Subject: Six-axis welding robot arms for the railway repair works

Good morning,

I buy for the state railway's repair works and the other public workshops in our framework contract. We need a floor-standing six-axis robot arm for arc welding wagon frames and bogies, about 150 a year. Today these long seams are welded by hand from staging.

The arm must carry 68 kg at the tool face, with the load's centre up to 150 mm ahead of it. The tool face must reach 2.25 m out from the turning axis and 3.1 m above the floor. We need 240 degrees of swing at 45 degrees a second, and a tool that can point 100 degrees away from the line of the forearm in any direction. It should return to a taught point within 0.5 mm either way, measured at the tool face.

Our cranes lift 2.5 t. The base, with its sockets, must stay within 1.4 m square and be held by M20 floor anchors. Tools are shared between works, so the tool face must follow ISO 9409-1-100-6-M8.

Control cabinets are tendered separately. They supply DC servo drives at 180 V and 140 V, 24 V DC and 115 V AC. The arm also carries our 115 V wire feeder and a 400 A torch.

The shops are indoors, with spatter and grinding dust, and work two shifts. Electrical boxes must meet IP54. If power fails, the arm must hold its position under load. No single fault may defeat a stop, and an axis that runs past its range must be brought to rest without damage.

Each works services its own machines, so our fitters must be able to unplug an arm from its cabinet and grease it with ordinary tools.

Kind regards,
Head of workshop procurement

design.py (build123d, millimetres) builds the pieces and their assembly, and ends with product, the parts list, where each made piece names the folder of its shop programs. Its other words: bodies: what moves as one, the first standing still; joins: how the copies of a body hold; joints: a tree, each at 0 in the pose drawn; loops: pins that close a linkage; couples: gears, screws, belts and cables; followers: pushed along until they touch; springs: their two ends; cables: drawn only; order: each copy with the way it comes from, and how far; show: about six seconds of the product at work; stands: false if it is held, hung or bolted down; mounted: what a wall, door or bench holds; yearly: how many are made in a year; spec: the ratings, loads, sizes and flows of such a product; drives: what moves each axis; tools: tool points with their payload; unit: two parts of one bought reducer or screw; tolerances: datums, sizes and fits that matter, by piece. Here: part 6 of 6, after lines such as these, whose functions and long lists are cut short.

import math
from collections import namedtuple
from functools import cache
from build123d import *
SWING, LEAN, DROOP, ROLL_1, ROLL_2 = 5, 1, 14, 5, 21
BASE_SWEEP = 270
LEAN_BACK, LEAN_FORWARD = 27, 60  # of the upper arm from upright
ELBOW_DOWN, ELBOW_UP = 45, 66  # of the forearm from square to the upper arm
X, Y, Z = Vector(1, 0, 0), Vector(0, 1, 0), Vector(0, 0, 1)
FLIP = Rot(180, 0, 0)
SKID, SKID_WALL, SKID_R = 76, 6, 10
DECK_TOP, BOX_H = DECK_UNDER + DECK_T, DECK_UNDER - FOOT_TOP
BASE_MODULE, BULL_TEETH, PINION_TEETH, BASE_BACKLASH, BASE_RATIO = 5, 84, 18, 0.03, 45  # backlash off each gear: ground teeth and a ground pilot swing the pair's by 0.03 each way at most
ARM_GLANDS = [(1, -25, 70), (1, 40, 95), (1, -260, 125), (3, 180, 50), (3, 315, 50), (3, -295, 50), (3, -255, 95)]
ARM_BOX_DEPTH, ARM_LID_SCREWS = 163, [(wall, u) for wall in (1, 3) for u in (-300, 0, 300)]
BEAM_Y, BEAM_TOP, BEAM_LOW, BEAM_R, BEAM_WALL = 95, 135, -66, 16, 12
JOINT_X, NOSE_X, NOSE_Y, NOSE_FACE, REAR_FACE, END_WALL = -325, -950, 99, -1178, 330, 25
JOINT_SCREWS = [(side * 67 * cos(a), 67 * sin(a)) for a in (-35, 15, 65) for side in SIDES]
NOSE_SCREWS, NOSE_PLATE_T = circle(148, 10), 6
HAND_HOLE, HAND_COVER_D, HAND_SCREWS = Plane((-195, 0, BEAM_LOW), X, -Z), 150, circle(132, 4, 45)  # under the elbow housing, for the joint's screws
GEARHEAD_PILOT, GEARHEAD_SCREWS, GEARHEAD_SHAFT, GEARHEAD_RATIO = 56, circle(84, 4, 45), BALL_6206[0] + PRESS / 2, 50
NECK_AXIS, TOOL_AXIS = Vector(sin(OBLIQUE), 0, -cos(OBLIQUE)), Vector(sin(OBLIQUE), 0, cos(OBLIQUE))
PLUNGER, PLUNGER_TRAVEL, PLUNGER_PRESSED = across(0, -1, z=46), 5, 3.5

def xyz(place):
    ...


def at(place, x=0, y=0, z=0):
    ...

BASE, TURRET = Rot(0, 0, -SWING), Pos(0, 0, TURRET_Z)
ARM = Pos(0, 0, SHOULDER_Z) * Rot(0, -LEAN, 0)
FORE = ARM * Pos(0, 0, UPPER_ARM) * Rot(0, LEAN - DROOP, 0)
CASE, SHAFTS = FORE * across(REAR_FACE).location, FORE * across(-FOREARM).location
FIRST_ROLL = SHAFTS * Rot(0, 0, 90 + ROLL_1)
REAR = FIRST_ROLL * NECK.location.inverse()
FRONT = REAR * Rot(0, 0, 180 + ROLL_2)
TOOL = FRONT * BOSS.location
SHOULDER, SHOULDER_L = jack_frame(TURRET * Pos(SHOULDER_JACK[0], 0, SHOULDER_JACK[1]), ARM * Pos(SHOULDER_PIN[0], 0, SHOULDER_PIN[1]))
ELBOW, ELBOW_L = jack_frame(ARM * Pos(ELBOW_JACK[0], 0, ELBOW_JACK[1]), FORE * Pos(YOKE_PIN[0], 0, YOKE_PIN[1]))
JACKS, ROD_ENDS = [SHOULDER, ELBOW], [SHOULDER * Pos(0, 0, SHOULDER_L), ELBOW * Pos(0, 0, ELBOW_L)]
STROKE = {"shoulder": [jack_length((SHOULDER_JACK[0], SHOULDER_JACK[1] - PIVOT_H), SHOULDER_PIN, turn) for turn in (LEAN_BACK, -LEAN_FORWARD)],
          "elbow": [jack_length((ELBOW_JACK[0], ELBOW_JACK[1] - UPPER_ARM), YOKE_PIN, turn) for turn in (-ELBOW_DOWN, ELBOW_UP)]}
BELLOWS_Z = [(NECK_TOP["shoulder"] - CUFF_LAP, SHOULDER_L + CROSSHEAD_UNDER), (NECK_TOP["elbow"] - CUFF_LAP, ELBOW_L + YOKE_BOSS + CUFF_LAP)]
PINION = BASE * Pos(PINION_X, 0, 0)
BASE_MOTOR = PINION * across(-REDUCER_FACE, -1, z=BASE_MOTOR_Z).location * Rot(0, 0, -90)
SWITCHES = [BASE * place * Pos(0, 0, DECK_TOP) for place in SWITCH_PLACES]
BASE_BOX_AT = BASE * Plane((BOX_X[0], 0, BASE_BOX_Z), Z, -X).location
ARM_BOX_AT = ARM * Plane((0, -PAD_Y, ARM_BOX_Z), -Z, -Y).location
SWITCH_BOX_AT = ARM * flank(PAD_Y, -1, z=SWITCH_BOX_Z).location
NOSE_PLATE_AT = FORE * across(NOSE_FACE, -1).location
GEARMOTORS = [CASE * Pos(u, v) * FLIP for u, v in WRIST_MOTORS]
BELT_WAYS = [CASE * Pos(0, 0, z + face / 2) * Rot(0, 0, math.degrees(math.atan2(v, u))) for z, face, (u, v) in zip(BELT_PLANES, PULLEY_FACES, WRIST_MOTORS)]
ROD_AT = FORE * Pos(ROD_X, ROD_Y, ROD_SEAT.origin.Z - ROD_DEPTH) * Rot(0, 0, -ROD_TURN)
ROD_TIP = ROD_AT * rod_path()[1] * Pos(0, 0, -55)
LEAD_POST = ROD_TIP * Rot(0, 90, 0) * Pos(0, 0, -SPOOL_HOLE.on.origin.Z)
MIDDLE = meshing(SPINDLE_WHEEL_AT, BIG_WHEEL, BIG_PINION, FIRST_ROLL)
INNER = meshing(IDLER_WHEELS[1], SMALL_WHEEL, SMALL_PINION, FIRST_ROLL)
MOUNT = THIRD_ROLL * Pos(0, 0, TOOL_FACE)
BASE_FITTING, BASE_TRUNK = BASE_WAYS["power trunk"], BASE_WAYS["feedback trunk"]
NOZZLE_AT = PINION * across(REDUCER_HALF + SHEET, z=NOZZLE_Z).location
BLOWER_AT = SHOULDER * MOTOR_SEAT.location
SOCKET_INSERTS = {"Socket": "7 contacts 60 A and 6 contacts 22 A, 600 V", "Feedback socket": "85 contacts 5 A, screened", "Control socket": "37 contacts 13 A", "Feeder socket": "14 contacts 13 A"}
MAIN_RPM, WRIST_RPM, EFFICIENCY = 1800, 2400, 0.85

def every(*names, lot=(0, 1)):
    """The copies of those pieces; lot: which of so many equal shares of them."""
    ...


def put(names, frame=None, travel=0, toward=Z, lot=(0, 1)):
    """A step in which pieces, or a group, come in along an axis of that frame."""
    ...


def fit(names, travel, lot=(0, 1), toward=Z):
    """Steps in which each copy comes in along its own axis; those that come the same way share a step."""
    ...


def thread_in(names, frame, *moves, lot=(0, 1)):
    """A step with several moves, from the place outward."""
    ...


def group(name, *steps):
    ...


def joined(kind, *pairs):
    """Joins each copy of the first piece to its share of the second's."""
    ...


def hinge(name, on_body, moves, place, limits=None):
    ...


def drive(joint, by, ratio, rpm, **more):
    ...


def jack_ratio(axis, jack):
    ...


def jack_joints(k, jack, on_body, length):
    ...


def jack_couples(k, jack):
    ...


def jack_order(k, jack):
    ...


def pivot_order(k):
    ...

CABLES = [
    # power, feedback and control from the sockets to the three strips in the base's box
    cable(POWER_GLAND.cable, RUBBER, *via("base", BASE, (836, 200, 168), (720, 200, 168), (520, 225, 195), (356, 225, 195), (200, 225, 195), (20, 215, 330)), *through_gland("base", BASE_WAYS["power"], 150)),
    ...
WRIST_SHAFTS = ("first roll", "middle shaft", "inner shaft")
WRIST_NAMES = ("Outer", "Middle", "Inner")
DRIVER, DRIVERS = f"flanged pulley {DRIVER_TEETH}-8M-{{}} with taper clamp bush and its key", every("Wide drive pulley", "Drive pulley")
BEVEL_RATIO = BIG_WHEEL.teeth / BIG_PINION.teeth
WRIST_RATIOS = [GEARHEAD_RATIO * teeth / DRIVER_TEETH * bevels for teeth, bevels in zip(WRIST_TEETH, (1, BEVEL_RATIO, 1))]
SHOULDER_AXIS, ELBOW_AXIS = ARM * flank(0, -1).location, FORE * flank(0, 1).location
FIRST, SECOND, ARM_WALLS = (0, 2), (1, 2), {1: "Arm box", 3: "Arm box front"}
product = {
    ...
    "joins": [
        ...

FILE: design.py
        *joined("press", ("Standoff", "Base box"), *[(stud, box) for lot, box in ((FIRST, "Base box"), (SECOND, "Arm box")) for stud in every("Strip stud", lot=lot)], ("Earth stud-1", "Base box"), ("Earth stud-2", "Arm box"),
                ("Base lid nut", "Base box"), *[(f"Arm lid nut-{k + 1}", ARM_WALLS[wall]) for k, (wall, _) in enumerate(ARM_LID_SCREWS)], ("Pivot seal", "Upper arm"), ("Pivot bearing cup", "Upper arm"),
                ("Pivot bearing cone", "Pivot pin"), ("Jack needle bearing", "Jack housing"), ("Upper thrust cup", "Jack housing"), ("Lower thrust cup", "Jack housing"),
                *[(f"{piece}-{k + 1}", f"{jack} quill-1") for k, jack in enumerate(("Shoulder", "Elbow")) for piece in ("Upper thrust cone", "Lower thrust cone")],
                ("Tail tube", "Belt cover"), ("Tail plug", "Tail tube"), ("Crosshead pin", "Crosshead"), ("Crosshead needle bearing", "Crosshead"), ("Yoke pin", "Yoke"),
                ("Yoke needle bearing", "Elbow housing"), ("Neck seal", "Nose plate"), *[(pin, "Elbow housing") for pin in ("Joint dowel", "Joint diamond pin", "Plate dowel", "Plate diamond pin")],
                ("Tail bearing inner ring", "Outer shaft"), ("Sleeve bearing inner ring-1", "Gearhead output-2"), ("Sleeve bearing inner ring-2", "Gearhead output-3"),
                *[(f"{name} pulley", f"{name} shaft") for name in WRIST_NAMES],
                ("Outer needle bearing", "Outer shaft"), ("Middle needle bearing", "Middle shaft"), ("Middle pin", "Middle shaft"), ("Pinion needle bearing", "Middle pinion"),
                ("Inner pin", "Inner shaft"), ("Inner pin", "Inner pinion"),
                ("Front bearing inner ring", "Middle pinion"), ("Rear bearing inner ring", "Middle pinion"), ("Front bearing outer ring", "Rear half"), ("Pole needle bearing", "Rear half"),
                ("Split inner ring", "Front half"), ("Split seal", "Split ring"), ("Idler wheel", "Oblique shaft"), ("Idler needle bearing", "Oblique shaft"),
                ("Spindle dowel", "Front half"), ("Tool needle bearing", "Front half"), ("Tool bearing inner ring", "Tool flange"),
                ("Tool seal", "Tool retainer"), ("Mount dowel", "Tool flange"), ("Mount ring", "Tool mount"), ("Tool flange", "Tool pinion"), ("Spindle wheel", "Oblique spindle"),
                ("Ring dowel", "Ring seat"), ("Reducer dowel", "Foot plate"), ("Resolver dowel", "Upper arm"), ("Neck dowel", "Rear half"),
                ("Deck plug", "Deck"), ("Can grommet", "Pivot can"), ("Blanking plug", "Arm box"), ("Neck plug-1", "Shoulder neck"), ("Neck plug-2", "Elbow neck"), ("Stop pad", "Shoulder neck")),
        *joined("glue", ("Jack buffer", "Elbow neck"), ("Base gasket", "Base lid"), ("Arm gasket", "Arm lid")),
        *joined("press", ("Feeder gearbox", "Feeder head"), ("Feeder motor", "Feeder gearbox")),  # the feeder is sold with its three parts screwed together
        # band clamps, taper bushes and spring collets, each sold with its part
        *joined("clamp", ("Bellows", "Elbow neck"), ("Shoulder bellows", "Shoulder neck"), ("Gas valve", "Feeder motor"), ("Motor pulley", "Jack armature"), *zip(DRIVERS, every("Gearhead output")),
                ("Resolver shaft-1", "Pivot pin-1"), ("Resolver shaft-2", "Pivot pin-3")),
        *joined("snap", ("Guard grommet", "Gear guard"), ("Trunk grommet", "Bore cover"), ("Base box gland", "Base box"), *[(f"Arm box gland-{k + 1}", ARM_WALLS[wall]) for k, (wall, *_) in enumerate(ARM_GLANDS)]),
    ],
    "joints": [
        hinge("base", "base", "turret", TURRET, [-BASE_SWEEP / 2 - SWING, BASE_SWEEP / 2 - SWING]),
        hinge("base pinion", "base", "base pinion", PINION), hinge("base rotor", "base", "base rotor", BASE_MOTOR),
        *[{**hinge(f"plunger {k + 1}", "base", f"plunger {k + 1}", place * PLUNGER.location, [-PLUNGER_TRAVEL, 0]), "type": "slide"} for k, place in enumerate(SWITCHES)],
        hinge("shoulder", "turret", "upper arm", SHOULDER_AXIS, [-LEAN_BACK - LEAN, LEAN_FORWARD - LEAN]),
        hinge("elbow", "upper arm", "forearm", ELBOW_AXIS, [DROOP - LEAN - ELBOW_DOWN, DROOP - LEAN + ELBOW_UP]),
        *jack_joints(0, "shoulder", "turret", SHOULDER_L), *jack_joints(1, "elbow", "upper arm", ELBOW_L),
        hinge("first roll", "forearm", "first roll", FIRST_ROLL, [-180, 180]),
        hinge("second roll", "first roll", "second roll", REAR, [-180, 180]),
        hinge("third roll", "second roll", "third roll", TOOL, [-450, 450]),
        hinge("middle shaft", "first roll", "middle shaft", MIDDLE), hinge("inner shaft", "middle shaft", "inner shaft", INNER), hinge("idler", "second roll", "idler", FRONT),
        *[hinge(f"{part} {k + 1}", "forearm", f"{part} {k + 1}", GEARMOTORS[k] * FLIP) for part in ("gearhead", "wrist rotor") for k in range(3)],
    ],
    "loops": [{"between": [f"{jack} screw", link], "at": xyz(end), "axis": [0, 1, 0]} for jack, link, end in zip(STROKE, ("upper arm", "forearm"), ROD_ENDS)],
    "couples": [
        {"follows": "base pinion", "drive": "base", "ratio": -BULL_TEETH / PINION_TEETH, "between": ["Base pinion-1", "Bull gear-1"]},
        {"follows": "base rotor", "drive": "base pinion", "ratio": BASE_RATIO, "between": ["Base armature-1", "Base reducer output-1"], "unit": True},
        *jack_couples(0, "shoulder"), *jack_couples(1, "elbow"),
        {"follows": "middle shaft", "drive": "second roll", "ratio": BEVEL_RATIO, "between": ["Middle pinion-1", "Spindle wheel-1"]},
        {"follows": "idler", "drive": "third roll", "ratio": -1 / BEVEL_RATIO, "between": ["Idler wheel-1", "Tool pinion-1"]},
        {"follows": "inner shaft", "drive": "idler", "ratio": BEVEL_RATIO, "between": ["Inner pinion-1", "Idler wheel-2"]},
        *[{"follows": f"gearhead {k + 1}", "drive": shaft, "between": [DRIVERS[k], f"{name} pulley-1"], "belt": f"{name} belt-1"} for k, (shaft, name) in enumerate(zip(WRIST_SHAFTS, WRIST_NAMES))],
        *[{"follows": f"wrist rotor {k}", "drive": f"gearhead {k}", "ratio": GEARHEAD_RATIO, "between": [f"Wrist armature-{k}", f"Gearhead output-{k}"], "unit": True} for k in (1, 2, 3)],
    ],
    "followers": [{"joint": f"plunger {k}", "between": [f"Switch plunger-{k}", "Stop pin-1"], "toward": 1} for k in (1, 2)],
    "drives": [
        drive("base", ["Base motor-1", "Base armature-1"], BASE_RATIO * BULL_TEETH / PINION_TEETH, MAIN_RPM),
        drive("shoulder", ["Jack motor-1", "Jack armature-1"], jack_ratio(ARM, SHOULDER), MAIN_RPM),
        drive("elbow", ["Jack motor-2", "Jack armature-2"], jack_ratio(FORE, ELBOW), MAIN_RPM),
        *[drive(f"{roll} roll", [f"Wrist motor-{k + 1}", f"Wrist armature-{k + 1}"], WRIST_RATIOS[k], WRIST_RPM, **past)
          for k, (roll, past) in enumerate((("first", {}), ("second", {"with": "first roll"}), ("third", {"with": "second roll"})))],
    ],
    "tools": [{"on": "Tool flange-1", "at": xyz(MOUNT), "payload_kg": 68}],
    "springs": [{"copy": f"{name}-1", "from": [f"{jack} jack", at(place, z=z0)], "to": [f"{jack} screw", at(place, z=z1)]}
                for name, jack, place, (z0, z1) in zip(("Shoulder bellows", "Bellows"), STROKE, JACKS, BELLOWS_Z)],
    # Supplies, from the control cabinet. Power socket: armatures 180 V DC 56 A peak (base, shoulder, elbow) and 140 V DC 13 A peak (rolls), each from its own fused servo drive, and earth.
    # Feedback socket: six tachometers and eleven resolvers, 7 V 10 kHz, in screened pairs. Control socket: 24 V DC 8 A, 115 V AC 2 A for the blower, stop buttons, reset, back-off key, contactors,
    # and each axis's ready contact and release button. Feeder socket: 115 V AC 2 A. Welding socket: 400 A. Wire and gas come in at the hood's two couplings.
    # The stop buttons of cabinet and pendant and the overtravel switches of base, shoulder and elbow each break two chains. Each chain holds one of the brake board's safety relays, which pull in
    # only as the reset button is let go, and switch both poles of the two drive contactors and of the brakes. The cabinet's back-off key, while it is held, bridges the overtravel switches alone.
    # Each brake has a relay of its own, held by its drive's ready contact, and is fed through its motor's power cable. With drive power off, a guarded button on the cabinet frees it from a
    # floating 24 V battery; the dropped contactors short the armatures, so that a freed jack sinks slowly.
    # To the arm, the conduit carries 4 armature cores of 10 mm2 and 6 of 1.5 mm2, earth, brakes, blower and stop chains; the feedback trunk 35 screened pairs of 0.14 mm2.
    # The lead of each main motor has two armature cores and earth of 10 mm2, and a brake pair of 1 mm2.
    # Earth goes to the stud in each box, and to each motor and the blower in its power cable.
    "cables": CABLES,
    "order": [
        put("Foot plate"), put("Long skid", BASE, 80, -Z), put("Cross skid", BASE, 80, -Z), put("Near wall", BASE, 50), put("Far wall", BASE, 450), put("Base rib", BASE, 450),
        put("Deck", BASE, 50), put("Ring seat", BASE, 50), put("Stop post", BASE, 50),
        *fit("Buffer", 30), *fit("Limit switch, Switch plunger", 70), *fit("Switch screw", 70),
        group("base drive", put("Base reducer, Base reducer output, Base motor, Base armature, Base brake, Base feedback"), put("Base pinion", BASE, 60),
              put("Pinion end plate", BASE, 20), put("Pinion screw", BASE, 40)),
        put("@base drive", BASE, 900, X), *fit("Reducer washer", 430), *fit("Reducer screw", 480),
        group("gear guard", put("Gear guard"), fit("Guard grommet", 10), put("Pinion nozzle", NOZZLE_AT, 55), put("Nozzle nut", NOZZLE_AT, 50, -Z)),
        group("turret", put("Turret"), put("Bore cover", TURRET, 10, -Z), fit("Bore cover screw", 20), put("Trunk grommet", TURRET, 10, -Z),
              put("Stop pin", TURRET, 40, -Z), put("Stop screw", TURRET, 50), put("Slewing outer ring, Slewing inner ring", TURRET, 30, -Z), put("Bull gear", TURRET, 30, -Z), fit("Turret bolt", 210),
              put("Index block", TURRET, 20, -Y), fit("Index screw", 80)),
        *fit("Ring dowel", 30), put("@turret", TURRET, 200), *fit("Ring screw", 60),
        # Through the deck's ports the reducer is loosened, pushed into mesh, tightened and dowelled.
        thread_in("Reducer dowel", BASE, Z * (DECK_TOP - SKID - 10), X * 400), thread_in("Deck plug", BASE, Z * 15, X * 450), put("@gear guard", BASE, 350, X), *fit("Gear guard screw", 280),
        group("upper arm", put("Upper arm"), fit("Pivot seal", 110), fit("Pivot bearing cup", 100)),
        put("@upper arm", ARM, 400), *pivot_order(0),
        *jack_order(0, "shoulder"), put("@shoulder jack", SHOULDER, 500, X),
        *fit("Short trunnion", 90, FIRST), *fit("Short trunnion screw", 40, FIRST),
        *jack_order(1, "elbow"), put("@elbow jack", ELBOW, 600, -X), *fit("Long trunnion", 130), *fit("Long trunnion screw", 40),
        group("idler", put("Oblique shaft"), fit("Idler needle bearing", 30), fit("Idler wheel", 30)),
        group("split ring", put("Split ring"), put("Split seal", REAR, 10)),
        group("tool retainer", put("Tool retainer"), put("Tool seal", TOOL, 10)),
        group("front half", put("Front half"), put("Tool needle bearing", TOOL, 80), thread_in("Tool pinion", FRONT, TOOL_AXIS * -80, Z * -120), put("Tool washer", TOOL, 40),
              put("Tool bearing outer ring, Tool bearing inner ring", TOOL, 40), put("@tool retainer", TOOL, 20), fit("Retainer screw", 20), put("Tool flange", TOOL, 50), put("Flange screw", TOOL, 30),
              fit("Idler shim", 70, FIRST, -Z), fit("Idler thrust washer", 70, FIRST, -Z), thread_in("@idler", FRONT, X * -16, Z * -70), put("Oblique spindle", FRONT, 190), fit("Spindle screw", 30), fit("Spindle dowel", 30),
              fit("Idler thrust washer", 40, SECOND), fit("Idler shim", 40, SECOND), put("Spindle wheel", FRONT, 45, -Z), put("Spindle washer", FRONT, 20, -Z), put("Spindle end screw", FRONT, 30, -Z),
              put("@split ring", FRONT, 110, -Z), put("Split outer ring, Split inner ring", FRONT, 100, -Z),
              put("Skirt ring", FRONT, 100, -Z), fit("Skirt screw", 15), fit("Ball nipple", 10, SECOND)),
        group("middle shaft", put("Middle shaft"), fit("Middle needle bearing", 130, FIRST), fit("Middle needle bearing", 30, SECOND)),
        group("wrist shafts", put("Middle pinion"), fit("Pinion needle bearing", 30, FIRST), fit("Pinion needle bearing", 30, SECOND), put("Pinion shim", MIDDLE, 180),
              put("Front bearing outer ring, Front bearing inner ring", MIDDLE, 180), put("Bearing spacer", MIDDLE, 160), put("Rear bearing outer ring, Rear bearing inner ring", MIDDLE, 90),
              put("Inner pinion shim", MIDDLE, 20, -Z), put("Pinion thrust washer", MIDDLE, 20, -Z), put("Inner pinion", MIDDLE, 270, -Z), put("Inner shaft", MIDDLE, 60), fit("Inner pin", 40), put("@middle shaft", MIDDLE, 1650), fit("Middle pin", 20)),
        group("outer shaft", put("Outer shaft"), put("Drive flange", FIRST_ROLL, 20, -Z), fit("Outer needle bearing", 130, FIRST), fit("Outer needle bearing", 30, SECOND)),
        group("nose plate", put("Nose plate"), put("Neck seal", NOSE_PLATE_AT, 10)),
        # The wrist is built on the bench with its bearing and its three shafts, and goes into the forearm as one unit that the nose screws hold.
        group("wrist", put("Rear half"), fit("Ball nipple", 10, FIRST), put("Pole needle bearing", REAR, 30, -Z), put("@front half", REAR, 120), fit("Split screw", 20),
              put("Pole cap", REAR, 10, -Z), fit("Pole cap screw", 20), put("@wrist shafts", FIRST_ROLL, 200),
              fit("Neck dowel", 20), put("@nose plate", FIRST_ROLL, 1700), put("Neck outer ring, Neck inner ring", FIRST_ROLL, 1700), put("@outer shaft", FIRST_ROLL, 1700), fit("Neck bolt", 60)),
        *[group(f"{name.lower()} belt", {"put": [DRIVERS[k]]}, thread_in(f"{name} belt", BELT_WAYS[k], X * 100, Z * 50)) for k, name in enumerate(WRIST_NAMES)],

        group("forearm", put("Forearm"), fit("Joint dowel, Joint diamond pin", 30, toward=-Z), put("Elbow housing", FORE, 30, X),
              [thread_in("Joint screw", FORE, X * (HAND_HOLE.origin.X - JOINT_X - 8), Y * u, Z * (2 * BEAM_LOW - v), lot=(k, len(JOINT_SCREWS))) for k, (u, v) in enumerate(JOINT_SCREWS)],
              put("Hand cover", FORE, 10, -Z), fit("Hand cover screw", 20), fit("Yoke needle bearing", 30), put("@wrist", FORE, 1700, -X),
              [thread_in("Nose screw", NOSE_PLATE_AT, Z * 45, (u, v, 0), lot=(k, len(NOSE_SCREWS))) for k, (u, v) in enumerate(NOSE_SCREWS)],
              fit("Plate dowel, Plate diamond pin", 30), put("Motor plate", CASE, 140), fit("Plate screw", 40),
              fit("Support washer", 135, FIRST), put("Tail bearing outer ring, Tail bearing inner ring", CASE, 135), fit("Support washer", 135, SECOND),
              [step for k in range(3) for step in fit("Gearhead, Gearhead output, Wrist motor, Wrist armature, Wrist brake, Wrist feedback", 140, (k, 3))], fit("Gearhead washer", 10), fit("Gearhead screw", 40),
              put("Middle sleeve, Inner sleeve", CASE, 140), fit("Sleeve screw", 45), [step for lot in (FIRST, SECOND) for step in fit("Sleeve bearing outer ring, Sleeve bearing inner ring", 90, lot)],
              [step for k, name in enumerate(WRIST_NAMES) for step in (*fit("Shaft key", 20, (k, 3)), put(f"{name} pulley", CASE, 120), put(f"@{name.lower()} belt", CASE, 120))],
              put("Drive case", CASE, 130), fit("Case screw", 40)),
        put("@forearm", ARM, 300), *pivot_order(1), *fit("Short trunnion", 80, SECOND), *fit("Short trunnion screw", 25, SECOND),
        put("Lifting eye", ARM, 30, -X), *fit("Eye screw", 90),
        put("Switch box", SWITCH_BOX_AT, 30), *fit("Switch box screw", 30),
        group("arm box", put("Arm box"), put("Arm box front", ARM_BOX_AT, 20), fit("Arm lid nut", 10), fit("Strip stud, Earth stud", 20, SECOND, -Z), fit("Terminal strip, Control strip, Signal strip", 170, SECOND),
              fit("Strip nut, Earth nut", 170, SECOND), fit("Conduit fitting", 20), fit("Fitting nut", 20), fit("Trunk gland", 20, SECOND), fit("Trunk gland nut", 20, SECOND),
              fit("Jack motor gland", 20), fit("Jack motor gland nut", 20), fit("Arm box gland, Blanking plug", 10)),
        group("arm lid", put("Arm lid"), put("Arm gasket", ARM_BOX_AT, 40, -Z)),
        put("@arm box", ARM_BOX_AT, 200), *fit("Arm box screw", 170), put("@arm lid", ARM_BOX_AT, 40), *fit("Arm lid screw", 20),
        put("Junction box", FORE, 10), *fit("Junction screw", 25),
        group("base box", put("Base box"), fit("Base lid nut", 10), fit("Standoff", 15, toward=-Z), fit("Base box gland", 10), put("Base fitting", BASE_FITTING, 20), put("Base fitting nut", BASE_BOX_AT, 90),
              fit("Trunk gland", 20, FIRST), fit("Trunk gland nut", 90, FIRST), fit("Power gland, Feedback gland, Control gland, Base motor gland", 20),
              fit("Power gland nut, Feedback gland nut, Control gland nut, Base motor gland nut", 90), fit("Strip stud, Earth stud", 20, FIRST, -Z), fit("Terminal strip, Control strip, Signal strip", 90, FIRST),
              fit("Strip nut, Earth nut", 90, FIRST), put("Brake board", BASE_BOX_AT, 90), fit("Board screw", 90)),
        group("base lid", put("Base lid"), put("Base gasket", BASE_BOX_AT, 40, -Z)),
        put("@base box", BASE_BOX_AT, 100), *fit("Base box screw", 90), put("@base lid", BASE_BOX_AT, 40), *fit("Base lid screw", 20),
        group("hood", put("Connector hood"), put(", ".join([*SOCKET_INSERTS, "Welding socket", "Hose coupling"]), BASE, 20, X), fit("Socket nut, Coupling nut", 20)),
        put("@hood", BASE, 30, X), *fit("Hood screw", 20), put("Cable guard", BASE, 30, X), *fit("Guard screw", 20),
        put("Blower", BLOWER_AT, 30), *fit("Blower screw", 15),
        group("lead rod", put("Lead rod"), put("Rod nut", ROD_AT, 32, -Z), put("Lead post", ROD_TIP, 80), put("Post screw", LEAD_POST, 15, -Z)), put("@lead rod", FORE, 25),
        put("Feeder plate", FORE, 20), *fit("Feeder plate washer", 10), *fit("Feeder plate screw", 40),
        put("Feeder head, Feeder gearbox, Feeder motor", FORE, 30), put("Gas valve", FORE, 160, X), *fit("Feeder screw", 30),
        put("Mount dowel", MOUNT, 20), put("Tool mount", MOUNT, 20), *fit("Mount screw", 30), put("Torch", MOUNT, 60, X), *fit("Torch screw", 40), put("Mount ring", MOUNT, 30),
    ],
    "show": [
        {"move": {"base": 40, "shoulder": 30, "elbow": 20}, "seconds": 1.4},
        {"move": {"first roll": 70, "second roll": -60, "third roll": 90}, "seconds": 1},
        {"move": {"base": -35, "third roll": 10}, "seconds": 1.6, "steady": True},
        {"move": {"shoulder": 5, "elbow": 55, "first roll": -90, "second roll": 90, "third roll": -180}, "seconds": 1.2},
        {"move": {"base": 0, "shoulder": 0, "elbow": 0, "first roll": 0, "second roll": 0, "third roll": 0}, "seconds": 1.2},
    ],
    "stands": False,
    "mounted": every("Long skid", "Cross skid"),
    "spec": {"grams": 2268000},
    # The three cross holes are reamed through the inner shaft and its pinion's soft end at once, with the shim between them in place.
    # The spindle's two dowels share its torque, so both are round: their holes are reamed through its soft cap into the front half, once it is screwed on.
    "tolerances": {"together": [["Inner shaft", "Inner pinion"], ["Oblique spindle", "Front half"]]},
}
